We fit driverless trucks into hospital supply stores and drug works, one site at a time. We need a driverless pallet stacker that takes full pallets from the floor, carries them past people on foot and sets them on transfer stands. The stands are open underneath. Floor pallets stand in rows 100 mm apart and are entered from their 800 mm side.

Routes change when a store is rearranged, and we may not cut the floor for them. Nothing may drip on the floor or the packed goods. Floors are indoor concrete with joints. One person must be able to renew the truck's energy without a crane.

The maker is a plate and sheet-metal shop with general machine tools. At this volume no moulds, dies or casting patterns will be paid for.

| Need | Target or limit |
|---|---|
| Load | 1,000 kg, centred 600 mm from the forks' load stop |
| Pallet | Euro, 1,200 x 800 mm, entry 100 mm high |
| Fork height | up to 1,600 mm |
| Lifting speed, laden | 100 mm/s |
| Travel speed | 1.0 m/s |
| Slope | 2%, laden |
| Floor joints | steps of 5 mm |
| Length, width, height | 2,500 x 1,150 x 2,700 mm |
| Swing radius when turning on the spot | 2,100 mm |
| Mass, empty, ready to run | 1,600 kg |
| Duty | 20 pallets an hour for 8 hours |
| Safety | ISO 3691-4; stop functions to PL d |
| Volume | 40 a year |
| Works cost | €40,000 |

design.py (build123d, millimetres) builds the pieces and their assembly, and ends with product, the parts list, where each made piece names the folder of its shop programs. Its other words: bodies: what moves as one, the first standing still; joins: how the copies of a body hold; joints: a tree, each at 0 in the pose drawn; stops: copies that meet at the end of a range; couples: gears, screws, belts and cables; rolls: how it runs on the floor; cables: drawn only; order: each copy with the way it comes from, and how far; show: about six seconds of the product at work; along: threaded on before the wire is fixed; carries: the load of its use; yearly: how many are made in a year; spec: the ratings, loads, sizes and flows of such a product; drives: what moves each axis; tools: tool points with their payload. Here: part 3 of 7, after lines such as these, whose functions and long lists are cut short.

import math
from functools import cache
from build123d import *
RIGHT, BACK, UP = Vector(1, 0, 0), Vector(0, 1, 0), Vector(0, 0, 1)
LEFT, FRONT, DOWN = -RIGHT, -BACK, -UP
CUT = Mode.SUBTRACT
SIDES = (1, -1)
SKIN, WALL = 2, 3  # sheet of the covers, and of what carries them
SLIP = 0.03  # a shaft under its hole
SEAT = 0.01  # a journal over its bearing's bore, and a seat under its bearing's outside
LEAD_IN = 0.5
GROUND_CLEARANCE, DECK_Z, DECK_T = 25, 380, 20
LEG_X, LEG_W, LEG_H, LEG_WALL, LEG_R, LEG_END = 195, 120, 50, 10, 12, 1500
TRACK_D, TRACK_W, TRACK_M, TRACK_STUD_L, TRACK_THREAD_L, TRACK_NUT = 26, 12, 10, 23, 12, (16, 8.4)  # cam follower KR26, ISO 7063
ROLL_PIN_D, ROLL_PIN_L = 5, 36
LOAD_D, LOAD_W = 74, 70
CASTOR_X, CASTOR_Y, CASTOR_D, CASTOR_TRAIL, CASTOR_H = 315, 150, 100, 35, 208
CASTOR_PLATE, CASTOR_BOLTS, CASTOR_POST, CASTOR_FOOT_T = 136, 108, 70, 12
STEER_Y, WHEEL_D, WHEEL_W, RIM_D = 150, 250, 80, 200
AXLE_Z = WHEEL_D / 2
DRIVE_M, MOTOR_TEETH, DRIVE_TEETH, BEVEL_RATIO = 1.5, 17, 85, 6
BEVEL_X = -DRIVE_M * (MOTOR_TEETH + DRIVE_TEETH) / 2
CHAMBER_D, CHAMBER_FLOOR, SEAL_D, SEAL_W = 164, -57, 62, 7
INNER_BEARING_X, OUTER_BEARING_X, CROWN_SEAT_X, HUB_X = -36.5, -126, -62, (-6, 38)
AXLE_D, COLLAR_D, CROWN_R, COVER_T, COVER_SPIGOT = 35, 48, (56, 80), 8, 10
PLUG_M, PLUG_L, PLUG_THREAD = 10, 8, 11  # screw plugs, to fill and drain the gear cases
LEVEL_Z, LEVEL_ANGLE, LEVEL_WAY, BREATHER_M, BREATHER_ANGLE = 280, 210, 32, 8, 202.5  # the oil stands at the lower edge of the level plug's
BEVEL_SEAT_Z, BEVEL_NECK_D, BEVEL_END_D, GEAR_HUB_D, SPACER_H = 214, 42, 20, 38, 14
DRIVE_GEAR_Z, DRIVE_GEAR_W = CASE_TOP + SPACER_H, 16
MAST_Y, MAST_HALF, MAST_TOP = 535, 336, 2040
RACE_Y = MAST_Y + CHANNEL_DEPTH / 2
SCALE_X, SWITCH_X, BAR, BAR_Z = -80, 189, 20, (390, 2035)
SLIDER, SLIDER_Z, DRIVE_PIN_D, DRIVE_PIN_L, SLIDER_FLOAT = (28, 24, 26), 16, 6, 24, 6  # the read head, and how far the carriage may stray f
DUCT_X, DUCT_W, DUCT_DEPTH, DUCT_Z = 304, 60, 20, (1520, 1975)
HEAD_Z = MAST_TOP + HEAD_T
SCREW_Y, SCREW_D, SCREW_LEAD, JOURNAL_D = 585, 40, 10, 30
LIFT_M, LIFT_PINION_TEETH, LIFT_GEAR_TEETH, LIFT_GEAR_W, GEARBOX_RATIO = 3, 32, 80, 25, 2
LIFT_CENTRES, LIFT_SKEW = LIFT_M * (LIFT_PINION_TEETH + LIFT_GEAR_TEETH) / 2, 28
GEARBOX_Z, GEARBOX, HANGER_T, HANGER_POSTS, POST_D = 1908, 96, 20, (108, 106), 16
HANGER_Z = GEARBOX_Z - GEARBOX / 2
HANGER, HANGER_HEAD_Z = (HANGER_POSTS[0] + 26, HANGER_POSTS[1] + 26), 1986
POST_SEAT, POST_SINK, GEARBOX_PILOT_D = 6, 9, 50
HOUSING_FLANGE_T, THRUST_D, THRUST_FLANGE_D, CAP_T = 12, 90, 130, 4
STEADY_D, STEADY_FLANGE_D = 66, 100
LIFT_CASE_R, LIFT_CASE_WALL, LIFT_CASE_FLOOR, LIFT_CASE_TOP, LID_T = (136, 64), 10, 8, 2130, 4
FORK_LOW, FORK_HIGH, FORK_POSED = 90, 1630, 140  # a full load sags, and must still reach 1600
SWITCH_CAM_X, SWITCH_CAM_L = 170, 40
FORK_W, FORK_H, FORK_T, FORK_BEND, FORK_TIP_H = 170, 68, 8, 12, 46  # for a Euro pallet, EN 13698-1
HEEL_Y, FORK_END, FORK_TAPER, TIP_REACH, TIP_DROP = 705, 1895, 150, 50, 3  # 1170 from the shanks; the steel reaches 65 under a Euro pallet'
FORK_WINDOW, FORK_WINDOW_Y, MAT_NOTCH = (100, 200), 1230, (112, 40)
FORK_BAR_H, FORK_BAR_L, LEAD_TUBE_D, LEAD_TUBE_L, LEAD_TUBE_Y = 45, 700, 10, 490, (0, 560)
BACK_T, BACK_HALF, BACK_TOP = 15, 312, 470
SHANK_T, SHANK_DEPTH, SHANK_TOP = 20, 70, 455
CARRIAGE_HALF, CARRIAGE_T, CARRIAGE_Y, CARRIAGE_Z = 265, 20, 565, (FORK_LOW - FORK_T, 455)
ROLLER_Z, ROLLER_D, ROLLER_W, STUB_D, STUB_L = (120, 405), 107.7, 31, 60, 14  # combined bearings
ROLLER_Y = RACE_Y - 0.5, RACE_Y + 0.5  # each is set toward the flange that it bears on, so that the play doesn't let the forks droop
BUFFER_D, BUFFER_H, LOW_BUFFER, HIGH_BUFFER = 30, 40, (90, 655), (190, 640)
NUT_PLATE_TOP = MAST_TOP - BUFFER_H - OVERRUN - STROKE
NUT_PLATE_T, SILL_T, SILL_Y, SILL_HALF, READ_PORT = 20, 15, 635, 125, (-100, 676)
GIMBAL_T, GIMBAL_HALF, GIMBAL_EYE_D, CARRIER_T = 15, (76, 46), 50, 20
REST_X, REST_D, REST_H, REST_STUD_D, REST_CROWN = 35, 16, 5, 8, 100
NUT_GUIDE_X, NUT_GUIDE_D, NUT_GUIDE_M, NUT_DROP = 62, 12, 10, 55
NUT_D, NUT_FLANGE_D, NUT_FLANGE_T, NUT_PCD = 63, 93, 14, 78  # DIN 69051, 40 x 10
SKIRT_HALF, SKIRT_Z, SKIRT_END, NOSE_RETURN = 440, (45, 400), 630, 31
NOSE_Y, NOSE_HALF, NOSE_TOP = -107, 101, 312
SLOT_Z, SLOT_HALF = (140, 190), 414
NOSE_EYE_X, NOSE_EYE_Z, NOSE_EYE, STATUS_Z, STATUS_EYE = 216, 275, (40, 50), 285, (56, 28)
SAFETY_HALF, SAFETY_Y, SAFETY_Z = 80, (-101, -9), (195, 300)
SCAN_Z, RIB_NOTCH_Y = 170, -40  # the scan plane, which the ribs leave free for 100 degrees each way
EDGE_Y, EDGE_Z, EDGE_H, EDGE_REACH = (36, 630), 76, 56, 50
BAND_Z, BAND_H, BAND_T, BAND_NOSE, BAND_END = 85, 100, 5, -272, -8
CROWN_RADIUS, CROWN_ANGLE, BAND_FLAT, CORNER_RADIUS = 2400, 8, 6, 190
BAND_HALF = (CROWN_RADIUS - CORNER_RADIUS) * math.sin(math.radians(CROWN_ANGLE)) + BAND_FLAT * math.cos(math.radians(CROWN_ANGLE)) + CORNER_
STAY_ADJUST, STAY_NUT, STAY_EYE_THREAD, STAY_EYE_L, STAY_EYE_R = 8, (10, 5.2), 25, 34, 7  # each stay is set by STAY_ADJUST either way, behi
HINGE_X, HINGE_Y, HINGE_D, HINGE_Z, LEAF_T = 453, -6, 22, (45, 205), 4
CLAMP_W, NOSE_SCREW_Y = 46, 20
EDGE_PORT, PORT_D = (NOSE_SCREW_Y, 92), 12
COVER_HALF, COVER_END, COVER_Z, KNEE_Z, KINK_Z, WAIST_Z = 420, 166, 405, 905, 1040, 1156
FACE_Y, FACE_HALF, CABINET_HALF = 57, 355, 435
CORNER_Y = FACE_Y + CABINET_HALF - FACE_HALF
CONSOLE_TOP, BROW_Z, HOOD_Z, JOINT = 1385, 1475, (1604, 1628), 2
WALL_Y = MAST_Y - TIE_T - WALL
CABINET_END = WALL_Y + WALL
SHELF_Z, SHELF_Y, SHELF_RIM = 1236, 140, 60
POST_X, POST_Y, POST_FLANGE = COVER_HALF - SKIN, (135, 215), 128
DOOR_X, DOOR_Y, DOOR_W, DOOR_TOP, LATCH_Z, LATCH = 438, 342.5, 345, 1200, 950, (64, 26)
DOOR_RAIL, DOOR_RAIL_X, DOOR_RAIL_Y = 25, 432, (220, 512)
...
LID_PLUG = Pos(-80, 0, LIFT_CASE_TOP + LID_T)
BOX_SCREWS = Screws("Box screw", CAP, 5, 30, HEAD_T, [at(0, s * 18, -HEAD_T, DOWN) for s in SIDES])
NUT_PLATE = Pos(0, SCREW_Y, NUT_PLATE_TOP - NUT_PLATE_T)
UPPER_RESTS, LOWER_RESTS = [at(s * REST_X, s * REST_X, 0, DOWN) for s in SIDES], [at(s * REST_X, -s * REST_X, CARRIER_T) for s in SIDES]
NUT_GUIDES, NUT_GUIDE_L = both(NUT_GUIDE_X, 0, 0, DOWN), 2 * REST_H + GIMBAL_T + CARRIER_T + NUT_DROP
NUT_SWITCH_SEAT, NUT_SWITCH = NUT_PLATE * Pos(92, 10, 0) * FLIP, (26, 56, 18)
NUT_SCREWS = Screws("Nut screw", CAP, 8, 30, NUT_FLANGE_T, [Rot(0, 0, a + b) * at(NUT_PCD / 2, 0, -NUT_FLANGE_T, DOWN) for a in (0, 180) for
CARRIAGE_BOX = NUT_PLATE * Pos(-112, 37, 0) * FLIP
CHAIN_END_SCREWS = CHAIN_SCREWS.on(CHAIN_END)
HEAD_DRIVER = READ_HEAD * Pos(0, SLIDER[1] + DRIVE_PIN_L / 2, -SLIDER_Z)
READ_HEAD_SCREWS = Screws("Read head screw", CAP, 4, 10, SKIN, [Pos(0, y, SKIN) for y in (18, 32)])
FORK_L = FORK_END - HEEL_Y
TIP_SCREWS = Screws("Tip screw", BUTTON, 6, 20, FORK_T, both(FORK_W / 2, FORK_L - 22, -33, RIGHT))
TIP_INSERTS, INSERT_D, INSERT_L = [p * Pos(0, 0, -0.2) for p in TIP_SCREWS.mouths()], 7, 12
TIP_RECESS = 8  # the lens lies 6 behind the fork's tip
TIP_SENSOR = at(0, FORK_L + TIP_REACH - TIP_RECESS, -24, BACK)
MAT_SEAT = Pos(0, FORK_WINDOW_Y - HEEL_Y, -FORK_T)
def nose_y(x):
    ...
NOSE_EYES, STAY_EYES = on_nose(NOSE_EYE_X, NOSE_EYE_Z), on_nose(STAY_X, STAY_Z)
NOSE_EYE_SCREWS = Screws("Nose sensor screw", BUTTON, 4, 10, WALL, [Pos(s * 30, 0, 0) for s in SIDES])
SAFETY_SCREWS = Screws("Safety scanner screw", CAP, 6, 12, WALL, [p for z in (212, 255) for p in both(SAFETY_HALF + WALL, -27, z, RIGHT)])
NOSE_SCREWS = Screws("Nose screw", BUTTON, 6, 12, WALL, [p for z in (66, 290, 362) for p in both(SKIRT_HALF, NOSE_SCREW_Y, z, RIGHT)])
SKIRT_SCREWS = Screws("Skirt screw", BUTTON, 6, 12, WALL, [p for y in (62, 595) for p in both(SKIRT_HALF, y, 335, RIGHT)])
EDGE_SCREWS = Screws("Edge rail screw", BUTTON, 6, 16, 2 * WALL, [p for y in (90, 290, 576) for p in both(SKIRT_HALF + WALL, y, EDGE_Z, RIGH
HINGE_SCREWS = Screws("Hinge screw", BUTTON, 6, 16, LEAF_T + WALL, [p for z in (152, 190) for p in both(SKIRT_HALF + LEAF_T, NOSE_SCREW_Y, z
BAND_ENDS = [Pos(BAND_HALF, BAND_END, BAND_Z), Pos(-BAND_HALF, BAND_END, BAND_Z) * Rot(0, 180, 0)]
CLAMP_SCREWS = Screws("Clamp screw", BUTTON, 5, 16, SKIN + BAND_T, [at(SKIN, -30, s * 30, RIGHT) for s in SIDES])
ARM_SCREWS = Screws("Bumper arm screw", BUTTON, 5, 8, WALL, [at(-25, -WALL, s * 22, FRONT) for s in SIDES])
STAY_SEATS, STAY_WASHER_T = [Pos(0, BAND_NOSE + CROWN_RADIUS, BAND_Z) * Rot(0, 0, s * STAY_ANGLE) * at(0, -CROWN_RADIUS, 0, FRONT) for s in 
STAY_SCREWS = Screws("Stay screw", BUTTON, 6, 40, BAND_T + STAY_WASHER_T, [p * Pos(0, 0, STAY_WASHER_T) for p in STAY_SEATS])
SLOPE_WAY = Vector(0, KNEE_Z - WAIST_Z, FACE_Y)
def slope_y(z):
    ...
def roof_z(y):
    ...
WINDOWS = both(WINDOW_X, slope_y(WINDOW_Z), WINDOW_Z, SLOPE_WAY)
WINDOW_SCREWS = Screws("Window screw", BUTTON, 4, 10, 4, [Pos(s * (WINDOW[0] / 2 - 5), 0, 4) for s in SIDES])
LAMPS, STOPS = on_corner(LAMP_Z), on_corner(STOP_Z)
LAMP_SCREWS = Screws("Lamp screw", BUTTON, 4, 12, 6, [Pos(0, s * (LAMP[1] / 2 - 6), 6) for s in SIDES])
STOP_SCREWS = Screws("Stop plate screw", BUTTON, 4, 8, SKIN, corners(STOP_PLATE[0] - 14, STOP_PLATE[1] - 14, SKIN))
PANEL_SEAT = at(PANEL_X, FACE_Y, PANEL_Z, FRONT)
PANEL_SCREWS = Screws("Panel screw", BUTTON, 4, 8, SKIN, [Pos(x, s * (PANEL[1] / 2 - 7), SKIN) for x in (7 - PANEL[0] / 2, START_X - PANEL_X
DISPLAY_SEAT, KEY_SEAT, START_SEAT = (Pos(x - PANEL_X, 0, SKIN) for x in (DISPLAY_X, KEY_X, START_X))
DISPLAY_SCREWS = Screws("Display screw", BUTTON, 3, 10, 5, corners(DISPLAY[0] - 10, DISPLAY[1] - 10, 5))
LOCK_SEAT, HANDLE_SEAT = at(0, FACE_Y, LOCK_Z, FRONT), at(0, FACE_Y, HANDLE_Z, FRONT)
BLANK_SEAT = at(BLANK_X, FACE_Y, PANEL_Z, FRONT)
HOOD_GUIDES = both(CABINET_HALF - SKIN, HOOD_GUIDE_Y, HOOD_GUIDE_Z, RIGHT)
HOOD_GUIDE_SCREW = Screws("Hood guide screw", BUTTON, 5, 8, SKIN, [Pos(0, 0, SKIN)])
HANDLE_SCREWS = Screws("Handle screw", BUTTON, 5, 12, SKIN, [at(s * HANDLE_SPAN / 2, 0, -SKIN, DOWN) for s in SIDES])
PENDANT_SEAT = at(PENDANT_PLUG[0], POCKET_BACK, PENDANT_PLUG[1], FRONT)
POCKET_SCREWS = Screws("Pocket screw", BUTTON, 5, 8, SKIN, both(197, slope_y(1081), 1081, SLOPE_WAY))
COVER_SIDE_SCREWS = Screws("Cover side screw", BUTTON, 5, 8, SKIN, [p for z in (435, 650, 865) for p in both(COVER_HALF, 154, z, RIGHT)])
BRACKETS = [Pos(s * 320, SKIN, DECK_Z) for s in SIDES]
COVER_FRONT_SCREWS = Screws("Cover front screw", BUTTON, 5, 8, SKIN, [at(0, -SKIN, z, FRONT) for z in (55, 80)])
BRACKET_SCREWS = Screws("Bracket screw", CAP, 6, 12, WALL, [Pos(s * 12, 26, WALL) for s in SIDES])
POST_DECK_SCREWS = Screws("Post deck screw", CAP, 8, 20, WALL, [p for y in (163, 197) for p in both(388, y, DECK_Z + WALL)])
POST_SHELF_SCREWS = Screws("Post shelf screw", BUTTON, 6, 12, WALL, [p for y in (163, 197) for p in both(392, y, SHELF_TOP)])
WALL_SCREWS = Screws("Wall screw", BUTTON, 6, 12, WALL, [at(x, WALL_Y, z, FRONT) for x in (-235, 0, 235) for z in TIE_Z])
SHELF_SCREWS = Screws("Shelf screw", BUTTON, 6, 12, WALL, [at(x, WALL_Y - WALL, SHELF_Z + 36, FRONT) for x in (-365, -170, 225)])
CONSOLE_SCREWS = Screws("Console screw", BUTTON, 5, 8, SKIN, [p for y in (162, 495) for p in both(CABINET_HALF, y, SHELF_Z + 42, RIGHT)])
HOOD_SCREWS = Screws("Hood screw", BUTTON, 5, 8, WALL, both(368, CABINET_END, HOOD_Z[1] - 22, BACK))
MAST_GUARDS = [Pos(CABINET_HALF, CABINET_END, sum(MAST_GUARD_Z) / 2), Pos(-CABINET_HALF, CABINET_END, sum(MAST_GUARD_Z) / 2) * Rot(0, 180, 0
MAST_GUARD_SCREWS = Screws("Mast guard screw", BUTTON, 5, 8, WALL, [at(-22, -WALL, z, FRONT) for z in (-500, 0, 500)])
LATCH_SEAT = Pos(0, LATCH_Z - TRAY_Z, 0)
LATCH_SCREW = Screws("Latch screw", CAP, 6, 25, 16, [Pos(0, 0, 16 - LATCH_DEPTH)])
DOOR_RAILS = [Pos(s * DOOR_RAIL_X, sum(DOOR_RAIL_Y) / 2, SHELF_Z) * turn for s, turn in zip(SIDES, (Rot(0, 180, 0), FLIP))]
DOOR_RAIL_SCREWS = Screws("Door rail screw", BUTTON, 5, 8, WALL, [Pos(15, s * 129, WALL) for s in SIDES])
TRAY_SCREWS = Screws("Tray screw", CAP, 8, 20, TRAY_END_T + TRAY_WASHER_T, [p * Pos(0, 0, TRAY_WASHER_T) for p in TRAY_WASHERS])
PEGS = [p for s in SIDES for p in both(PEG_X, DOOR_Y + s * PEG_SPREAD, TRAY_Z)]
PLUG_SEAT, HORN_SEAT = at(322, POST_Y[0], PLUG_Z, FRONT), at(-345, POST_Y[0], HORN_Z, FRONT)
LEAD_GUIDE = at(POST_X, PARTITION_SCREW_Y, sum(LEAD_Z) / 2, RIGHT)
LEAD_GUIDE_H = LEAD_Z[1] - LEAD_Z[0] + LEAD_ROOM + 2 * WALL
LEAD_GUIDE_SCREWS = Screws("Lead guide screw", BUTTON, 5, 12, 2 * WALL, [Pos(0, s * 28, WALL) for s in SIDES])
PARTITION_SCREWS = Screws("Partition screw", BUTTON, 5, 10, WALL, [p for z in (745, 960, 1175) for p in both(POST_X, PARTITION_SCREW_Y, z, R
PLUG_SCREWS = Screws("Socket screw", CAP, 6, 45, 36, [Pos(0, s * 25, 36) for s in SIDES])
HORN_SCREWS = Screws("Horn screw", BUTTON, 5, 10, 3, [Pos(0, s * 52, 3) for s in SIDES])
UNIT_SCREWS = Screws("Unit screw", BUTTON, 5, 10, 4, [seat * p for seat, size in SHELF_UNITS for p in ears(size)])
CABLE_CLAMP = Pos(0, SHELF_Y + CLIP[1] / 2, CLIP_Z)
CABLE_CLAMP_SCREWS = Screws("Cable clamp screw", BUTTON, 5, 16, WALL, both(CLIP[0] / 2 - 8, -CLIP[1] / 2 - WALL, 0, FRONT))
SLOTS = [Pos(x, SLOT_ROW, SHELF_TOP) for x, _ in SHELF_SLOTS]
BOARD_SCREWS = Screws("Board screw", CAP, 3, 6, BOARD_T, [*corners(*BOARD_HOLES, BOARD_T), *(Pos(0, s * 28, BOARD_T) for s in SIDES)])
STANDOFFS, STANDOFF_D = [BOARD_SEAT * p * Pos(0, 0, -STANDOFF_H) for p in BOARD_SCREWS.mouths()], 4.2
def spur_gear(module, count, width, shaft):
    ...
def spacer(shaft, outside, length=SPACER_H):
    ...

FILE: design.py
def make_lift_gear():
    return spur_gear(LIFT_M, LIFT_GEAR_TEETH, LIFT_GEAR_W, JOURNAL_D)


def make_pinion_spacer():
    return spacer(BEARINGS["6205"][0], 32)


def make_screw_spacer():
    return spacer(JOURNAL_D, 39)


def lift_case_outline():
    """Two arcs about the gears' axes, and their tangents."""
    large, small = LIFT_CASE_R
    lean = math.degrees(math.acos((large - small) / LIFT_CENTRES))
    with BuildSketch() as sketch:
        with BuildLine():
            back = CenterArc((0, 0), large, lean, 360 - 2 * lean)
            front = CenterArc((LIFT_CENTRES, 0), small, -lean, 2 * lean)
            Line(back @ 1, front @ 0)
            Line(front @ 1, back @ 0)
        make_face()
    return sketch.sketch


def make_lift_case():
    """Holds semi-fluid grease for the gears and the screw's bearings; its floor and its lid have flange sealant."""
    high = LIFT_CASE_TOP - HEAD_Z
    with BuildPart() as case:
        pad(lift_case_outline(), high, Plane.XY.offset(HEAD_Z))
        for x, r, flange in zip((0, LIFT_CENTRES), LIFT_CASE_R, (THRUST_FLANGE_D, STEADY_FLANGE_D)):
            bore([Pos(x, 0, LIFT_CASE_TOP)], 2 * (r - LIFT_CASE_WALL), high - LIFT_CASE_FLOOR)
            bore([Pos(x, 0, LIFT_CASE_TOP)], flange + 1, high)
        LIFT_CASE_SCREWS.clear()
        LID_SCREWS.tap()
    return case.part


def make_lift_lid():
    with BuildPart() as lid:
        pad(lift_case_outline(), LID_T, Plane.XY.offset(LIFT_CASE_TOP))
        LID_SCREWS.clear()
        bore([LID_PLUG], PLUG_M, LID_T)
    return lid.part


def make_hanger_head():
    """Centres on the steady bearing's housing, and seats the posts, which centre the plate and so the gearbox."""
    high = MAST_TOP - HANGER_HEAD_Z
    with BuildPart() as head:
        pad(rounded(*HANGER, 10), high)
        bore([Pos(0, 0, high)], STEADY_D, high)
        bore(corners(*HANGER_POSTS, 0, DOWN), POST_D, POST_SEAT)
        POST_TOP_SCREWS.seen_from(Pos(0, 0, HANGER_HEAD_Z)).clear()
    return head.part


def make_hanger_plate():
    with BuildPart() as plate:
        pad(rounded(*HANGER, 10), -HANGER_T)
        bore([Pos()], GEARBOX_PILOT_D, HANGER_T)
        bore(corners(*HANGER_POSTS, 0), POST_D, POST_SEAT)
        for screws in (POST_FOOT_SCREWS, GEARBOX_SCREWS):
            screws.seen_from(Pos(0, 0, HANGER_Z)).clear()
    return plate.part


def make_hanger_post():
    length = HANGER_HEAD_Z - HANGER_Z + 2 * POST_SEAT
    with BuildPart() as post:
        turned((0, 0), (POST_D - SLIP, 0, LEAD_IN), (POST_D - SLIP, length, LEAD_IN), (0, length))
        blind_thread([Pos(0, 0, length), FLIP], POST_TOP_SCREWS.m, POST_TOP_SCREWS.depth())
    return post.part


# ---------------------------------------------------------------- carriage

CARRIAGE_INSIDE, BACK_Y = CARRIAGE_HALF - CARRIAGE_T, HEEL_Y - BACK_T


def make_carriage_back():
    inner, outer = span(LEG_X, FORK_W - 2 * FORK_T)
    low, high = FORK_LOW - FORK_H, FORK_LOW - FORK_T
    bar = low + FORK_BAR_H
    with BuildPart() as back:
        pad(symmetric((inner + FORK_T, low), (inner + FORK_T, bar), (inner, bar), (inner, high, FORK_BEND), (outer, high, FORK_BEND), (outer, bar), (outer - FORK_T, bar), (outer - FORK_T, low),
                      (BACK_HALF, low, 5), (BACK_HALF, BACK_TOP, 20)), BACK_T, Plane.XZ)
        window([at(0, 0, 280, BACK)], 180, 200, BACK_T, 30)  # to grease the nut, and to set the side rollers
    return back.part


def make_carriage_side():
    (low, high), front = CARRIAGE_Z, RACE_Y - 50
    with BuildPart() as side:
        pad(outline((front, low, 10), (BACK_Y, low), (BACK_Y, high), (front, high, 10)), CARRIAGE_T, Plane.YZ)
        bore([at(0, y, z, LEFT) for y, z in zip(ROLLER_Y, ROLLER_Z)], STUB_D + 0.3, CARRIAGE_T)
    return side.part

def make_nut_plate():
    front, back = CARRIAGE_Y - SCREW_Y, BACK_Y - SCREW_Y
    with BuildPart() as plate:
        pad(symmetric((50, -GIMBAL_HALF[1], 10), (58, front, 4), (CARRIAGE_INSIDE, front), (CARRIAGE_INSIDE, back)), NUT_PLATE_T)
        bore([Pos(0, 0, NUT_PLATE_T)], GIMBAL_EYE_D, NUT_PLATE_T)
        bore(UPPER_RESTS, REST_STUD_D, NUT_PLATE_T)
        bore(NUT_GUIDES, NUT_GUIDE_M, NUT_PLATE_T)
        for screws in (READ_HEAD_SCREWS.on(HEAD_DRIVER), CHAIN_END_SCREWS):
            screws.seen_from(NUT_PLATE).tap(NUT_PLATE_T)
        BOX_SCREWS.on(CARRIAGE_BOX, NUT_SWITCH_SEAT).seen_from(NUT_PLATE).clear()
        bore([NUT_PLATE.inverse() * Pos(*READ_PORT, NUT_PLATE_TOP)], 16, NUT_PLATE_T)
    return plate.part


def make_switch_cam():
    """Flush with the nut plate's front edge, and welded from behind and at its ends; the two keep the top switch covered into the buffers."""
    with BuildPart() as cam:
        block(span(0, SWITCH_CAM_L), (0, BAR), (0, BAR))
    return cam.part


def guided_plate(t, eye):
    """A plate round the screw, which floats on the two guide screws and is kept from turning by them."""
    x, y = GIMBAL_HALF
    pad(symmetric((y, -y, 8), (x, -8, 8), (x, 8, 8), (y, y, 8)), t)
    bore([Pos(0, 0, t)], eye, t)
    bore(NUT_GUIDES, NUT_GUIDE_D + 1, t)


def make_gimbal_plate():
    """Rocks between two crossed pairs of crowned pads, so that the carriage's tilt doesn't reach the ball nut."""
    with BuildPart() as plate:
        guided_plate(GIMBAL_T, GIMBAL_EYE_D)
    return plate.part


def make_nut_carrier():
    """The carriage only rests on it: if the forks land on something, the nut runs on down alone, and its switch stops the lift.
    From full speed that takes 34 at most: 13 to clear the switch, 10 of delay and 11 of braking."""
    with BuildPart() as carrier:
        guided_plate(CARRIER_T, NUT_D + 0.5)
        bore(LOWER_RESTS, REST_STUD_D, CARRIER_T)
        NUT_SCREWS.tap(CARRIER_T)
    return carrier.part


def make_head_driver():
    """Its slot holds the read head's pin in height only."""
    xs = span(0, 30)
    with BuildPart() as driver:
        folded([facet(xs, (0, 40), 0), facet(xs, 0, (0, SLIDER_Z + 10))], SKIN, UP)
        window([at(0, 0, SLIDER_Z, FRONT)], DRIVE_PIN_D + 2 * SLIDER_FLOAT, DRIVE_PIN_D + 0.3, SKIN)
        READ_HEAD_SCREWS.clear()
    return driver.part


def make_carriage_sill():
    """Lands on the two lower buffers; it is short, so that the cable chain passes beside it."""
    with BuildPart() as sill:
        block(span(0, 2 * SILL_HALF), (0, BACK_Y - SILL_Y), (0, SILL_T))
    return sill.part


def make_fork():
    xs = span(0, FORK_W)
    webs = [upright(x, (0, 0), (FORK_L, 0), (FORK_L, -FORK_TIP_H), (FORK_L - FORK_TAPER, -FORK_H), (0, -FORK_H)) for x in xs]
    with BuildPart() as fork:
        folded([facet(xs, (0, FORK_L), 0), *webs], FORK_T, DOWN, FORK_BEND)
        window([MAT_SEAT * Pos(0, 0, FORK_T)], *FORK_WINDOW, FORK_T, 8)
        window([MAT_SEAT * Pos(0, MAT_NOTCH[1] / 2, FORK_T)], *MAT_NOTCH, FORK_T, 5)  # for the mat's lead
        TIP_SCREWS.clear()
    return fork.part


def make_fork_bar():
    """Doubles the lower edge of each web, where the fork's bending is greatest."""
    with BuildPart() as bar:
        pad(outline((0, 0), (FORK_BAR_L, 0), (FORK_BAR_L, 10), (FORK_BAR_L - 120, FORK_BAR_H), (0, FORK_BAR_H)), FORK_T, Plane.YZ)
    return bar.part


def make_lead_tube():
    """Keeps the leads of the mat and the tip sensor off the leg."""
    return make_washer(LEAD_TUBE_D - 2, LEAD_TUBE_D, LEAD_TUBE_L)


def make_fork_shank():
    """One on each web of a fork: it takes the fork's bending up the carriage's back, and the pallet stops against it.
    At the rated load the heel has under 90 MPa, a quarter of its yield."""
    low = FORK_LOW - FORK_H
    with BuildPart() as shank:
        pad(outline((0, low), (SHANK_DEPTH, low, 5), (SHANK_DEPTH, SHANK_TOP, 20), (0, SHANK_TOP)), SHANK_T, Plane.YZ)
    return shank.part


def make_mat_tray():
    with BuildPart() as tray:
        pad(rounded(FORK_WINDOW[0] - 0.4, FORK_WINDOW[1] - 0.4, 8), WALL)
    return tray.part


def make_fork_tip():
    """A white nose that leads the fork into the pallet and holds its photo sensor; it lies lower than the steel, and carries no load."""
    inside, half, low = FORK_W / 2 - FORK_T, FORK_W / 2, -FORK_TIP_H
    with BuildPart() as tip:
        pad(symmetric((half, FORK_L), (half, FORK_L + TIP_REACH, 44)), -low - 14, Plane.XY.offset(low))
        pad(symmetric((48, FORK_L), (48, FORK_L + TIP_REACH, 16)), -low - TIP_DROP, Plane.XY.offset(low))
        block(span(0, 2 * inside - 0.4), (FORK_L - 40, FORK_L), (low, -FORK_T - FORK_BEND))
        block(span(0, 90), (FORK_L - 40, FORK_L + 20), (low, -FORK_T), CUT)
        bore([TIP_SENSOR], 12.4, TIP_REACH - TIP_RECESS - 20)
        rod(20, 0, TIP_RECESS, [TIP_SENSOR], CUT)
        bore(TIP_INSERTS, INSERT_D, INSERT_L + 5)
    return tip.part


# ---------------------------------------------------------------- skirt and bumper

NOSE_CORNER, SLOT_END = (NOSE_HALF, NOSE_Y), (SLOT_HALF, nose_y(SLOT_HALF))
NOSE_FRONT = facet(span(0, 2 * NOSE_HALF), NOSE_Y, (SLOT_Z[1], NOSE_TOP))
NOSE_CHEEK = [(*NOSE_CORNER, SLOT_Z[1]), (*SLOT_END, SLOT_Z[1]), (*SLOT_END, SKIRT_Z[0]), (SKIRT_HALF, 0, SKIRT_Z[0]), (SKIRT_HALF, 0, SKIRT_Z[1]), (*NOSE_CORNER, NOSE_TOP)]
NOSE_ROOF = across((NOSE_HALF, NOSE_Y, NOSE_TOP), (SKIRT_HALF, 0, SKIRT_Z[1]))


def make_nose():
    flange = facet(SKIRT_HALF, (0, NOSE_RETURN), SKIRT_Z)
    with BuildPart() as nose:
        folded([NOSE_FRONT, NOSE_CHEEK, mirrored(NOSE_CHEEK), flange, mirrored(flange)], WALL, BACK, against=[NOSE_ROOF])
        window(NOSE_EYES, *NOSE_EYE, WALL)
        window([at(0, NOSE_Y, STATUS_Z, FRONT)], *STATUS_EYE, WALL)
        NOSE_EYE_SCREWS.on(*NOSE_EYES).clear()
        NOSE_SCREWS.clear()
        HINGE_SCREWS.clear()
        bore(both(SKIRT_HALF, *EDGE_PORT, RIGHT), PORT_D, WALL)
    return nose.part


def make_nose_sill():
    """The strip under the safety scanner's slot."""
    low, high = SKIRT_Z[0], SLOT_Z[0]
    cheek = [(*NOSE_CORNER, low), (*SLOT_END, low), (*SLOT_END, high), (*NOSE_CORNER, high)]
    with BuildPart() as sill:
        folded([facet(span(0, 2 * NOSE_HALF), NOSE_Y, (low, high)), cheek, mirrored(cheek)], WALL, BACK)
        bore(STAY_EYES, PORT_D, WALL)
    return sill.part


def make_nose_roof():
    with BuildPart() as roof:
        folded([NOSE_ROOF], WALL, DOWN, against=[NOSE_FRONT, NOSE_CHEEK, mirrored(NOSE_CHEEK)])
    return roof.part


def make_nose_rib():
    front, back = NOSE_Y + WALL, SAFETY_Y[1]
    with BuildPart() as rib:
        pad(outline((front, 100), (back, 100, 10), (back, 270, 10), (front, 270), (front, SLOT_Z[1] + 4), (RIB_NOTCH_Y, SLOT_Z[1] + 4, 3), (RIB_NOTCH_Y, SCAN_Z - 7, 3),
                    (front, SLOT_Z[0])), WALL, Plane.YZ)
        SAFETY_SCREWS.seen_from(Pos(SAFETY_HALF, 0, 0)).clear()
    return rib.part


def make_right_skirt():
    with BuildPart() as skirt:
        folded([facet(SKIRT_HALF, (NOSE_RETURN + 2, SKIRT_END), SKIRT_Z), facet((SKIRT_HALF - 90, SKIRT_HALF), SKIRT_END, SKIRT_Z)], WALL, LEFT)
        SKIRT_SCREWS.clear()
        EDGE_SCREWS.clear()
    return skirt.part


def make_left_skirt():
    return mirror(make_right_skirt(), Plane.YZ)


EDGES = [Pos(SKIRT_HALF, 0, EDGE_Z), Pos(-SKIRT_HALF, 0, EDGE_Z) * Rot(0, 180, 0)]
EDGE_RAIL_HALF = [(0, EDGE_H / 2), (11, EDGE_H / 2), (11, 19), (9, 19), (9, 25), (WALL, 25)]
EDGE_RAIL = [*EDGE_RAIL_HALF, *[(x, -z) for x, z in EDGE_RAIL_HALF[::-1]]]


def make_edge_rail():
    with BuildPart() as rail:
        pad(outline(*EDGE_RAIL), EDGE_Y[0] - EDGE_Y[1], Plane.XZ.offset(-EDGE_Y[0]))
        EDGE_SCREWS.seen_from(EDGES[0]).clear()
    return rail.part


def make_bumper_band():
    """Its spring hinges press it forward against its two stays; a push anywhere on it slackens or pulls one of them."""
    with BuildPart() as band:
        with BuildSketch(Plane.XY.offset(BAND_Z - BAND_H / 2)):
            with BuildLine():
                ends = []
                for inset in (0, BAND_T):
                    crown = CenterArc((0, BAND_NOSE + CROWN_RADIUS), CROWN_RADIUS - inset, 270, CROWN_ANGLE)
                    flat = PolarLine(crown @ 1, BAND_FLAT, CROWN_ANGLE)
                    corner = JernArc(flat @ 1, flat % 1, CORNER_RADIUS - inset, 90 - CROWN_ANGLE)
                    ends.append(Line(corner @ 1, (BAND_HALF - inset, BAND_END)) @ 1)
                Line(*ends)
                mirror(about=Plane.YZ)
            make_face()
        extrude(amount=BAND_H)
        CLAMP_SCREWS.on(*BAND_ENDS).clear()
        bore([p * Pos(0, 0, 1) for p in STAY_SEATS], CLEARANCE[STAY_SCREWS.m], BAND_T + 2)
    return band.part


def make_bumper_arm():
    zs = span(0, BAND_H)
    with BuildPart() as arm:
        folded([facet(-BAND_T, (-CLAMP_W - 4, 0), zs), facet((HINGE_X + HINGE_D / 2 + 2 - BAND_HALF, -BAND_T), 0, zs)], WALL, LEFT)
        CLAMP_SCREWS.clinch(WALL)
        ARM_SCREWS.clear()
    return arm.part


def make_clamp_plate():
    with BuildPart() as plate:
        pad(rounded(CLAMP_W, BAND_H - 4, 4), SKIN, at(0, -CLAMP_W / 2 - 4, 0, RIGHT))
        CLAMP_SCREWS.clear()
    return plate.part


# ---------------------------------------------------------------- cabinet

KINK = (COVER_HALF, slope_y(KINK_Z), KINK_Z)
SHOULDER_Y = FACE_Y + COVER_HALF - FACE_HALF
COVER_SLOPE = across((COVER_HALF, 0, KNEE_Z), KINK, (FACE_HALF, FACE_Y, WAIST_Z))
COVER_LEFT = upright(-COVER_HALF, (0, COVER_Z), (COVER_END, COVER_Z), (COVER_END, WAIST_Z), (SHOULDER_Y, WAIST_Z), KINK[1:], (0, KNEE_Z))
COVER_RIGHT = upright(COVER_HALF, (0, COVER_Z), (COVER_END, COVER_Z), (COVER_END, KNEE_Z - 10), (22, KNEE_Z - 10), (KINK[1] + 20, KINK_Z), KINK[1:], (0, KNEE_Z))
LEFT_SHOULDER = mirrored([(FACE_HALF, FACE_Y, WAIST_Z), (COVER_HALF, SHOULDER_Y, WAIST_Z), KINK])
RIGHT_SHOULDER = [(FACE_HALF, FACE_Y, WAIST_Z), (COVER_HALF - 22, SHOULDER_Y - 22, WAIST_Z), KINK]


def make_front_cover():
    """Its right side is open above the knee, for the battery plug."""
    with BuildPart() as cover:
        folded([facet(span(0, 2 * COVER_HALF), 0, (COVER_Z, KNEE_Z)), COVER_SLOPE, COVER_LEFT, COVER_RIGHT, LEFT_SHOULDER, RIGHT_SHOULDER], SKIN, BACK)
        window([at(0, slope_y(POCKET_Z[0]), POCKET_Z[0], SLOPE_WAY) * Pos(0, 50, 0)], 2 * POCKET_HALF, 100, SKIN)
        window(WINDOWS, WINDOW[0] - 26, WINDOW[1] - 12, SKIN)
        WINDOW_SCREWS.on(*WINDOWS).clinch()
        for screws in (POCKET_SCREWS, COVER_SIDE_SCREWS, COVER_FRONT_SCREWS.on(*BRACKETS)):
            screws.clear()
    return cover.part


def make_cover_bracket():
    xs = span(0, 48)
    with BuildPart() as bracket:
        folded([facet(xs, 0, (0, 95)), facet(xs, (0, 40), 0)], WALL, BACK)
        COVER_FRONT_SCREWS.clinch(WALL)
        BRACKET_SCREWS.clear()
    return bracket.part


def corner_facet(low, inner_top, outer_top):
    return [(FACE_HALF, FACE_Y, low), (CABINET_HALF, CORNER_Y, low), (CABINET_HALF, CORNER_Y, outer_top), (FACE_HALF, FACE_Y, inner_top)]


def make_console():
    low = WAIST_Z + JOINT
    corner = corner_facet(low, CONSOLE_TOP, CONSOLE_TOP)
    side = upright(CABINET_HALF, (CORNER_Y, low), (COVER_END, low), (COVER_END, SHELF_Z), (CABINET_END, SHELF_Z), (CABINET_END, CONSOLE_TOP), (CORNER_Y, CONSOLE_TOP))
    with BuildPart() as console:
        folded([facet(span(0, 2 * FACE_HALF), FACE_Y, (low, CONSOLE_TOP)), corner, mirrored(corner), side, mirrored(side)], SKIN, BACK)
        window([at(0, FACE_Y, POCKET_Z[1] - 50, FRONT)], 2 * POCKET_HALF, 100, SKIN)
        window([PANEL_SEAT], PANEL[0] - 60, PANEL[1] - 32, SKIN)
        bore(STOPS, 44, SKIN)
        bore(LAMPS, 16, SKIN)
        bore([LOCK_SEAT], CLEARANCE[LOCK_M], SKIN)
        bore([BLANK_SEAT], PANEL_HOLE, SKIN)
        for screws in (PANEL_SCREWS.on(PANEL_SEAT), LAMP_SCREWS.on(*LAMPS), STOP_SCREWS.on(*STOPS)):
            screws.clinch()
        CONSOLE_SCREWS.clear()
    return console.part


def make_pendant_pocket():
    xs, low, high = span(0, 2 * POCKET_HALF), POCKET_Z[0] - POCKET_SINK, POCKET_Z[1]
    behind = lambda z: slope_y(z) + SKIN * SLOPE_WAY.length / -SLOPE_WAY.Y
    ys = (FACE_Y + SKIN, POCKET_BACK)
    lip = across(*((POCKET_HALF + x, behind(low + z), low + z) for x, z in ((4, 0), (4, POCKET_SINK), (38, POCKET_SINK), (38, -22))))
    with BuildPart() as pocket:
        folded([facet(xs, POCKET_BACK, (low, high)), facet(xs, (behind(low), POCKET_BACK), low), facet(xs, ys, high), *(facet(x, ys, (low, high)) for x in xs), lip], SKIN, BACK)
        POCKET_SCREWS.clinch()
        bore([PENDANT_SEAT], PANEL_HOLE, SKIN)
    return pocket.part


def make_control_panel():
    with BuildPart() as panel:
        pad(rounded(*PANEL, 3), SKIN)
        window([DISPLAY_SEAT], DISPLAY[0] - 22, DISPLAY[1] - 12, SKIN)
        bore([KEY_SEAT, START_SEAT], PANEL_HOLE, SKIN)  # IEC 60947-5-1 buttons
        PANEL_SCREWS.clear()
        DISPLAY_SCREWS.on(DISPLAY_SEAT).clinch()
    return panel.part


def make_stop_plate():
    with BuildPart() as plate:
        pad(rounded(*STOP_PLATE, 4), SKIN)
        bore([Pos(0, 0, SKIN)], PANEL_HOLE, SKIN)
        STOP_SCREWS.clear()
    return plate.part


HOOD_LOW = CONSOLE_TOP + JOINT
HOOD_CORNER = corner_facet(HOOD_LOW, BROW_Z, HOOD_Z[0])
HOOD_SIDE = upright(CABINET_HALF, (CORNER_Y, HOOD_LOW), (CABINET_END, HOOD_LOW), (CABINET_END, HOOD_Z[1]), (CORNER_Y, HOOD_Z[0]))
HOOD_WALL = [facet(span(0, 2 * FACE_HALF), FACE_Y, (HOOD_LOW, BROW_Z)), HOOD_CORNER, mirrored(HOOD_CORNER), HOOD_SIDE, mirrored(HOOD_SIDE)]
HOOD_ROOF = [across((CABINET_HALF, CORNER_Y, HOOD_Z[0]), (CABINET_HALF, WALL_Y, roof_z(WALL_Y))), across((FACE_HALF, FACE_Y, BROW_Z), (CABINET_HALF, CORNER_Y, HOOD_Z[0]))]


def make_hood_wall():
    with BuildPart() as wall:
        folded(HOOD_WALL, SKIN, BACK, against=HOOD_ROOF)
        HANDLE_SCREWS.on(HANDLE_SEAT).clear()
        HOOD_GUIDE_SCREW.on(*HOOD_GUIDES).clear()
    return wall.part


def make_hood_roof():
    lip = facet(span(0, 2 * CABINET_HALF - 16), WALL_Y, (HOOD_Z[1] - 36, roof_z(WALL_Y)))
    with BuildPart() as roof:
        folded([*HOOD_ROOF, lip], SKIN, DOWN, against=HOOD_WALL)
        for s in SIDES:
            block(span(s * DUCT_X, DUCT_W + 4), (MAST_Y - DUCT_DEPTH - 3, MAST_Y), (BROW_Z, HOOD_Z[1] + 5), CUT)
        HOOD_SCREWS.clinch()
    return roof.part


def make_hood_tongue():
    with BuildPart() as tongue:
        pad(outline((-30, -14, 5), (30, -14, 5), (30, 48, 5), (-30, 48, 5)), -HOOD_TONGUE_T, Plane.XY.offset(-SKIN))
        bore([Pos(0, 0, -SKIN)], LOCK_M, HOOD_TONGUE_T)
    return tongue.part


def make_hood_guide():
    """Slips behind the console's side, and keeps the hood's side flush with it."""
    xs, knee = span(0, 30), CONSOLE_TOP - 8 - HOOD_GUIDE_Z
    with BuildPart() as guide:
        folded([facet(xs, (knee, 15), 0), across((xs[1], knee, 0), (xs[1], knee - 16, -6))], SKIN, DOWN)
        HOOD_GUIDE_SCREW.clinch()
    return guide.part


def make_name_plate():
    with BuildPart() as plate:
        pad(rounded(*NAME_PLATE, 2), SKIN)
    return plate.part


def make_sensor_window():
    with BuildPart() as pane:
        pad(rounded(WINDOW[0] - 24, WINDOW[1] - 10, 3), SKIN)
    return pane.part


def make_door():
    """Lifts off: it stands over two pegs of the tray, and its latch clings to the tray by magnets until it is screwed on."""
    xs, ys, zs = span(0, DOOR_W), (0, DOOR_TOP - TRAY_Z), (POST_X - DOOR_X, 0)
    low, high = span(sum(LEAD_Z) / 2 - TRAY_Z, LEAD_GUIDE_H)
    with BuildPart() as door:
        folded([facet(xs, ys, 0), *(facet(x, ys, zs) for x in xs), *(facet(xs, y, zs) for y in ys)], SKIN, DOWN)
        window([LATCH_SEAT], *LATCH, SKIN)
        bore([at(s * PEG_SPREAD, 0, PEG_X - DOOR_X, FRONT) for s in SIDES], PEG_D + 0.5, SKIN)
        block((xs[0], xs[0] + 3 * SKIN), (low - DOOR_LIFT, high + 3), zs, CUT)  # clears the guide of the battery's leads
    return door.part


def make_lead_guide():
    """Keeps the battery's leads off the edges of post and door. They slide in it when the plug is pulled, and snap out through its slit when the battery is changed."""
    front, back = (y - PARTITION_SCREW_Y for y in LEAD_GUIDE_Y)
    thick = LEAD_ROOM + 2 * WALL
    with BuildPart() as guide:
        block((front, back), span(0, LEAD_GUIDE_H), (0, thick))
        window([at(back, 0, thick / 2, RIGHT)], LEAD_GUIDE_H - 2 * WALL, LEAD_ROOM, back - front, 5)
        fillet([edge for end in guide.faces().filter_by(Axis.X) for edge in end.inner_wires()[0].edges()], 2)
        block((front, back), span(0, LEAD_SLIT), (thick / 2, thick), CUT)
        pad(rounded(24, 72, 5), WALL)
        LEAD_GUIDE_SCREWS.clear()
    return guide.part


def make_partition():
    """Shuts the battery's bay off from the drive and the switchgear, from the shelf to 300 below the cells' tops.
    Its seams, and the shelf's over the bay, are closed with sealant."""
    half, top, ear = POST_X - WALL, DOOR_TOP + 5, DOOR_TOP + DOOR_LIFT
    wall = across(*((x, PARTITION_Y, z) for x, z in ((half, PARTITION_Z), (half, top), (half - 10, top), (half - 10, ear), (DOOR_RAIL_X, ear), (DOOR_RAIL_X, SHELF_Z))))
    with BuildPart() as partition:
        folded([wall, *(facet(s * half, (PARTITION_Y - PARTITION_FLANGE, PARTITION_Y), (PARTITION_Z, top)) for s in SIDES)], SKIN, FRONT)
        PARTITION_SCREWS.clinch()
        LEAD_GUIDE_SCREWS.on(LEAD_GUIDE).clinch()
    return partition.part


def make_door_rail():
    """A bright angle under the shelf, which closes the gap over the door."""
    ys = span(0, DOOR_RAIL_Y[1] - DOOR_RAIL_Y[0])
    with BuildPart() as rail:
        block((0, DOOR_RAIL), ys, (0, WALL))
        block((0, WALL), ys, (0, DOOR_RAIL))
        DOOR_RAIL_SCREWS.clear()
    return rail.part


def make_rear_wall():
    half, top = CABINET_HALF - SKIN - 0.5, HOOD_Z[1] - 3
    inner, outer = span(DUCT_X, DUCT_W + 4)
    with BuildPart() as wall:
        pad(symmetric((half, DECK_Z), (half, top, 3), (outer, top, 3), (outer, DUCT_Z[0] - 45, 6), (inner, DUCT_Z[0] - 45, 6), (inner, top, 3)), -WALL, Plane.XZ.offset(-WALL_Y))
        for screws in (WALL_SCREWS, HOOD_SCREWS, MAST_GUARD_SCREWS.on(*MAST_GUARDS)):
            screws.clear()
        SHELF_SCREWS.clinch(WALL)
        vents = [-OUTER_VENT_X, *(k * BAY_VENT_PITCH for k in range(-7, 8)), OUTER_VENT_X]
        window([at(x, WALL_Y, z, FRONT) for x in vents for z in BAY_VENT_Z], *BAY_VENT, WALL, 5)  # the bay's inlet and outlet, 500 cm2 each, EN 62485-3
        window([at(x, WALL_Y, HOOD_VENT_Z, FRONT) for x in range(-240, 241, 30)], 10, 70, WALL, 4.5)  # the controllers' warm air leaves here
    return wall.part


def make_mast_guard():
    zs, depth = span(0, MAST_GUARD_Z[1] - MAST_GUARD_Z[0]), MAST_GUARD_END - CABINET_END
    with BuildPart() as guard:
        folded([facet(0, (0, depth), zs), *(facet((-MAST_GUARD_W, 0), y, zs) for y in (0, depth))], SKIN, LEFT)
        MAST_GUARD_SCREWS.clinch()
    return guard.part


def cabinet_post(unit_screws, *passing):
    ends = [facet((POST_X - 50, POST_X), (POST_Y[0] + 10, POST_Y[1]), z) for z in (DECK_Z, SHELF_Z)]
    with BuildPart() as post:
        folded([facet(POST_X, POST_Y, (DECK_Z, SHELF_Z)), *ends, facet((POST_X - POST_FLANGE, POST_X), POST_Y[0], (DECK_Z + 25, WAIST_Z - 6))], WALL, LEFT)
        for screws in (POST_DECK_SCREWS, PARTITION_SCREWS, *passing):
            screws.clear()
        for screws in (POST_SHELF_SCREWS, COVER_SIDE_SCREWS, unit_screws):
            screws.clinch(WALL)
    return post.part


def make_right_post():
    return cabinet_post(PLUG_SCREWS.on(PLUG_SEAT), LEAD_GUIDE_SCREWS.on(LEAD_GUIDE))


def make_left_post():
    return mirror(cabinet_post(HORN_SCREWS.on(Pos(-2 * HORN_SEAT.position.X, 0, 0) * HORN_SEAT)), Plane.YZ)


def make_shelf():
    xs, ys, zs = span(0, 2 * (CABINET_HALF - SKIN)), (SHELF_Y, WALL_Y), (SHELF_Z, SHELF_Z + SHELF_RIM)
    apron = across((310, SHELF_Y, SHELF_Z), (310, SHELF_Y, SHELF_Z - 20), (90, SHELF_Y, SHELF_Z - 20), (CLIP[0] / 2 + 2, SHELF_Y, CLIP_Z - CLIP[2] / 2))  # hangs down to the cable clamp
    with BuildPart() as shelf:
        folded([facet(xs, ys, SHELF_Z), *(facet(x, ys, zs) for x in xs), facet(xs, WALL_Y, zs), apron], WALL, UP)
        CABLE_CLAMP_SCREWS.on(CABLE_CLAMP).clear()
        POST_SHELF_SCREWS.clear()
        SHELF_SCREWS.clear()
        for screws in (CONSOLE_SCREWS, UNIT_SCREWS, DOOR_RAIL_SCREWS.on(*DOOR_RAILS)):
            screws.clinch(WALL)
        rod(STANDOFF_D, 0, WALL, STANDOFFS, CUT)
        for place, (_, length) in zip(SLOTS, SHELF_SLOTS):
            window([place], length, SLOT_W, WALL, 10)
    return shelf.part


def make_stop_board():
    with BuildPart() as board:
        pad(rounded(*BOARD, 3), BOARD_T)
        bore(BOARD_SCREWS.places, 3.2, BOARD_T)
    return board.part


# ---------------------------------------------------------------- battery tray


def make_tray_floor():
    """Its tapered ends lead it in between the guides."""
    seat, half, side = Pos(0, TRAY_Y, TRAY_Z), TRAY_HALF + TRAY_END_T, TRAY_DEPTH / 2
    front, back = span(DOOR_Y - TRAY_Y, 2 * PEG_SPREAD)
    with BuildPart() as floor:
        pad(symmetric((half, -side), (EAR_END, front - 14, 3), (EAR_END, front + 14, 3), (half, front + 14), (half, back - 14), (EAR_END, back - 14, 3), (EAR_END, side - 16, 3), (half, side)), -TRAY_T)
        bore([seat.inverse() * p for p in PEGS], PEG_D + 0.3, TRAY_T)
    return floor.part

def make_door_peg():
    """Welded into the tray's floor from below, and ground flush."""
    with BuildPart() as peg:
        turned((0, -TRAY_T), (PEG_D, -TRAY_T, 1), (PEG_D, PEG_H, 1.5), (0, PEG_H))
    return peg.part


def make_tray_side():
    with BuildPart() as side:
        block(span(0, 2 * TRAY_HALF), (0, TRAY_T), (0, TRAY_H))
    return side.part


def make_tray_end():
    half = TRAY_DEPTH / 2
    with BuildPart() as end:
        pad(symmetric((half, 0), (half, TRAY_H), (40, TRAY_H + 70, 20)), TRAY_END_T, Plane.YZ)
        bore([at(0, 0, TRAY_H + 35, LEFT)], 30, TRAY_END_T)  # for the crane's hook
        bore([at(0, DOOR_Y - TRAY_Y, LATCH_Z - TRAY_Z, LEFT)], LATCH_SCREW.m, TRAY_END_T)
        TRAY_SCREWS.seen_from(Pos(-TRAY_HALF - TRAY_END_T, TRAY_Y, TRAY_Z)).tap(TRAY_END_T)
    return end.part


# ---------------------------------------------------------------- bought: bearings, seals and small parts


def ball_row(size, play):
    """The line between a bearing's rings."""
    small, large, wide = BEARINGS[size]
    land, low, high = small + 0.32 * (large - small) + 6 * play, 0.35 * wide + play, 0.65 * wide - play
    return (land, 0), (land, low), (land - 3, low), (land - 3, high), (land, high), (land, wide)


@cache
def make_inner_ring(size):
    small, _, wide = BEARINGS[size]
    with BuildPart() as part:
        turned((small, wide, 0.3), (small, 0, 0.3), *ball_row(size, 0))
    return part.part


@cache
def make_outer_ring(size):
    _, large, wide = BEARINGS[size]
    with BuildPart() as part:
        turned((large, wide, 0.3), (large, 0, 0.3), *ball_row(size, 0.1))
    return part.part


@cache
def make_washer(inside, outside, t):
    with BuildPart() as part:
        rod(outside, 0, t)
        rod(inside, 0, t, mode=CUT)
    return part.part


@cache
def make_o_ring(inside, cord):
    with BuildPart() as part:
        Torus((inside + cord) / 2, cord / 2)
    return part.part


@cache
def make_dowel(d, length):
    with BuildPart() as part:
        turned((0, 0), (d, 0, d / 10), (d, length, d / 10), (0, length))
    return part.part


def make_diamond_pin():
    """Its head is relieved to two lands, on +y and -y; its shank is pressed in up to the head."""
    half, land, shank = DOWEL_L / 2, DIAMOND_LAND / 2, DIAMOND_SHANK_D + DIAMOND_FIT
    with BuildPart() as pin:
        turned((0, 0), (DIAMOND_D, 0), (DIAMOND_D, half, DOWEL_D / 10), (0, half))
        pad(symmetric((land, -DIAMOND_D / 2), (DIAMOND_WAIST / 2, 0), (land, DIAMOND_D / 2)), half, mode=Mode.INTERSECT)
        turned((0, -half), (shank, -half, LEAD_IN), (shank, 0), (0, 0))
    return pin.part


def make_key(d, z0, z1):
    with BuildPart() as part:
        key(d, z0, z1)
    return part.part


def make_seal(shaft, outside):
    """A lip seal, open toward -z."""
    wall = outside - shaft
    with BuildPart() as seal:
        turned((outside, 0, LEAD_IN), (outside, SEAL_W), (shaft + 0.15 * wall, SEAL_W), (shaft, 2), (shaft, 1), (shaft + 0.3 * wall, 1), (shaft + 0.4 * wall, SEAL_W - 2),
               (outside - 0.25 * wall, SEAL_W - 2), (outside - 0.25 * wall, 0))
    return seal.part


def hex_socket(z, across_flats, depth):
    with BuildSketch() as sketch:
        RegularPolygon(across_flats / 2, 6, major_radius=False)
    pad(sketch.sketch, -depth, Plane.XY.offset(z), CUT)


def make_screw_plug():
    with BuildPart() as plug:
        turned((0, -PLUG_L), (PLUG_M, -PLUG_L, 0.6), (PLUG_M, 0), (14, 0), (14, 3, LEAD_IN), (0, 3))
        hex_socket(3, 5, 5)
    return plug.part


def make_level_plug():
    with BuildPart() as plug:
        turned((0, -PLUG_L), (PLUG_M, -PLUG_L, 0.6), (PLUG_M, 0, LEAD_IN), (0, 0))
        hex_socket(0, 5, 4)
    return plug.part


def make_breather():
    with BuildPart() as breather:
        turned((3, -PLUG_L), (BREATHER_M, -PLUG_L, 0.6), (BREATHER_M, 0), (3, 0))
        with BuildSketch():
            RegularPolygon(5.5, 6, major_radius=False)
        extrude(amount=5)
    return breather.part


def make_roll_pin():
    # Drawn closed, without its slot
    with BuildPart() as pin:
        sleeve(ROLL_PIN_D - 2, ROLL_PIN_D, -ROLL_PIN_L / 2, ROLL_PIN_L / 2)
    return pin.part


def make_magnet():
    with BuildPart() as magnet:
        turned((0, 0), (MAGNET_D, 0, 0.15), (MAGNET_D, MAGNET_T, 0.15), (0, MAGNET_T))
    return magnet.part


def make_buffer():
    with BuildPart() as buffer:
        turned((0, -12), (8, -12, 0.6), (8, 0), (BUFFER_D, 0), (BUFFER_D, BUFFER_H, 3), (0, BUFFER_H))
    return buffer.part


def make_eye(m, stud):
    """An eye bolt, DIN 580."""
    collar = 1.5 * m
    with BuildPart() as eye:
        rod(2.2 * m, 0, collar)
        with Locations(Pos(0, 0, collar + 1.5 * m) * Rot(90, 0, 0)):
            Torus(1.6 * m, 0.45 * m)
        rod(m, -stud, 0)
    return eye.part


def make_stay_eye():
    """Its screw draws it in or lets it out until the stay holds the switch's rod at mid-travel."""
    with BuildPart() as eye:
        rod(STAY_NUT[0], 0, STAY_EYE_THREAD + 3)
        with Locations(Pos(0, 0, STAY_EYE_L) * Rot(0, 90, 0)):
            Torus(STAY_EYE_R, 2.5)
        rod(STAY_SCREWS.m, 0, STAY_EYE_THREAD, mode=CUT)
    return eye.part


# ---------------------------------------------------------------- bought: wheels and drive


def make_load_roller():
    seat, wide, half = tight_seat("6204"), BEARINGS["6204"][2], LOAD_W / 2
    with BuildPart() as roller:
        turned((seat, -half, LEAD_IN), (LOAD_D, -half, 3), (LOAD_D, half, 3), (seat, half, LEAD_IN), (seat, half - wide), (40, half - wide), (40, wide - half), (seat, wide - half))
    return roller.part


def make_track_stud():
    with BuildPart() as stud:
        turned((0, -TRACK_STUD_L), (TRACK_M, -TRACK_STUD_L, 0.6), (TRACK_M, 0), (20, 0), (20, 1), (14, 1), (14, TRACK_W + 1.2), (20, TRACK_W + 1.2), (20, TRACK_W + 2), (0, TRACK_W + 2))
        hex_socket(TRACK_W + 2, 5, 4)
    return stud.part


def make_track_roller():
    with BuildPart() as roller:
        sleeve(14.1, TRACK_D, 1.1, TRACK_W + 1.1, 0.6)
    return roller.part


KINGPIN_Z = (CASTOR_D + 24, CASTOR_H - 20)


def make_castor_mount():
    with BuildPart() as mount:
        pad(rounded(CASTOR_PLATE, CASTOR_PLATE, 10), -CASTOR_SCREWS.grip, Plane.XY.offset(CASTOR_H))
        rod(72, KINGPIN_Z[0], CASTOR_H)
        rod(25.1, *KINGPIN_Z, mode=CUT)
        rod(40.2, KINGPIN_Z[1] - 10.1, KINGPIN_Z[1] + 0.1, mode=CUT)
        CASTOR_SCREWS.clear()
    return mount.part


def make_castor_fork():
    crown = KINGPIN_Z[0] - 0.1
    with BuildPart() as fork:
        rod(72, crown - 12, crown)
        rod(25, crown, KINGPIN_Z[1])
        rod(40, KINGPIN_Z[1] - 10, KINGPIN_Z[1])
        for x in (-24.5, 18.5):
            pad(outline((-24, crown - 6), (24, crown - 6), (CASTOR_TRAIL + 22, CASTOR_D / 2 - 16, 12), (CASTOR_TRAIL - 16, CASTOR_D / 2 - 16, 12)), 6, Plane.YZ.offset(x))
        rod(15, -28, 28, [CASTOR_AXLE])
    return fork.part


def make_castor_wheel():
    with BuildPart() as wheel:
        turned((15.1, -18.4), (CASTOR_D, -18.4, 3), (CASTOR_D, 18.4, 3), (15.1, 18.4))
    return wheel.part


def make_drive_tyre():
    half = WHEEL_W / 2
    with BuildPart() as tyre:
        turned((RIM_D, -half, 1), (WHEEL_D, -half, 5), (WHEEL_D, half, 5), (RIM_D, half, 1))
    return tyre.part


def make_crown_wheel():
    # Its spiral teeth, and those of its pinion, are drawn as their pitch cones
    face = [(2 * r, BEVEL_X - r / BEVEL_RATIO - 0.3) for r in CROWN_R]
    back = OUTER_BEARING_X + BEARINGS["30206"][2]
    with BuildPart() as crown:
        turned((0, back), (39, back), (39, back + 3), (2 * CROWN_R[1], back + 3, 1), face[1], face[0], (60, face[0][1]), (60, CROWN_SEAT_X), (0, CROWN_SEAT_X))
        keyed_bore(AXLE_D, back, CROWN_SEAT_X, twin=True)
    return crown.part


def make_bevel_shaft():
    cone = [(2 * r / BEVEL_RATIO, AXLE_Z + r) for r in CROWN_R]
    journal, end, top, neck = BEARINGS["double row"][0] + SEAT, BEVEL_END_D - SLIP, DRIVE_GEAR_Z + DRIVE_GEAR_W - 0.5, cone[1][1] + 6
    with BuildPart() as shaft:
        turned((0, cone[0][1]), *cone, (32, neck), (32, BEVEL_SEAT_Z), (journal, BEVEL_SEAT_Z), (journal, BEVEL_TOP - 0.5, LEAD_IN), (end, BEVEL_TOP - 0.5), (end, top, LEAD_IN), (0, top))
        for side in SIDES:
            key(BEVEL_END_D, *BEVEL_KEY, CUT, side)
        GEAR_SCREW.tap()
    return shaft.part


def race(d, z):
    """The V of a four-point raceway."""
    return (d, z - 5), (d + 10, z), (d, z + 5)
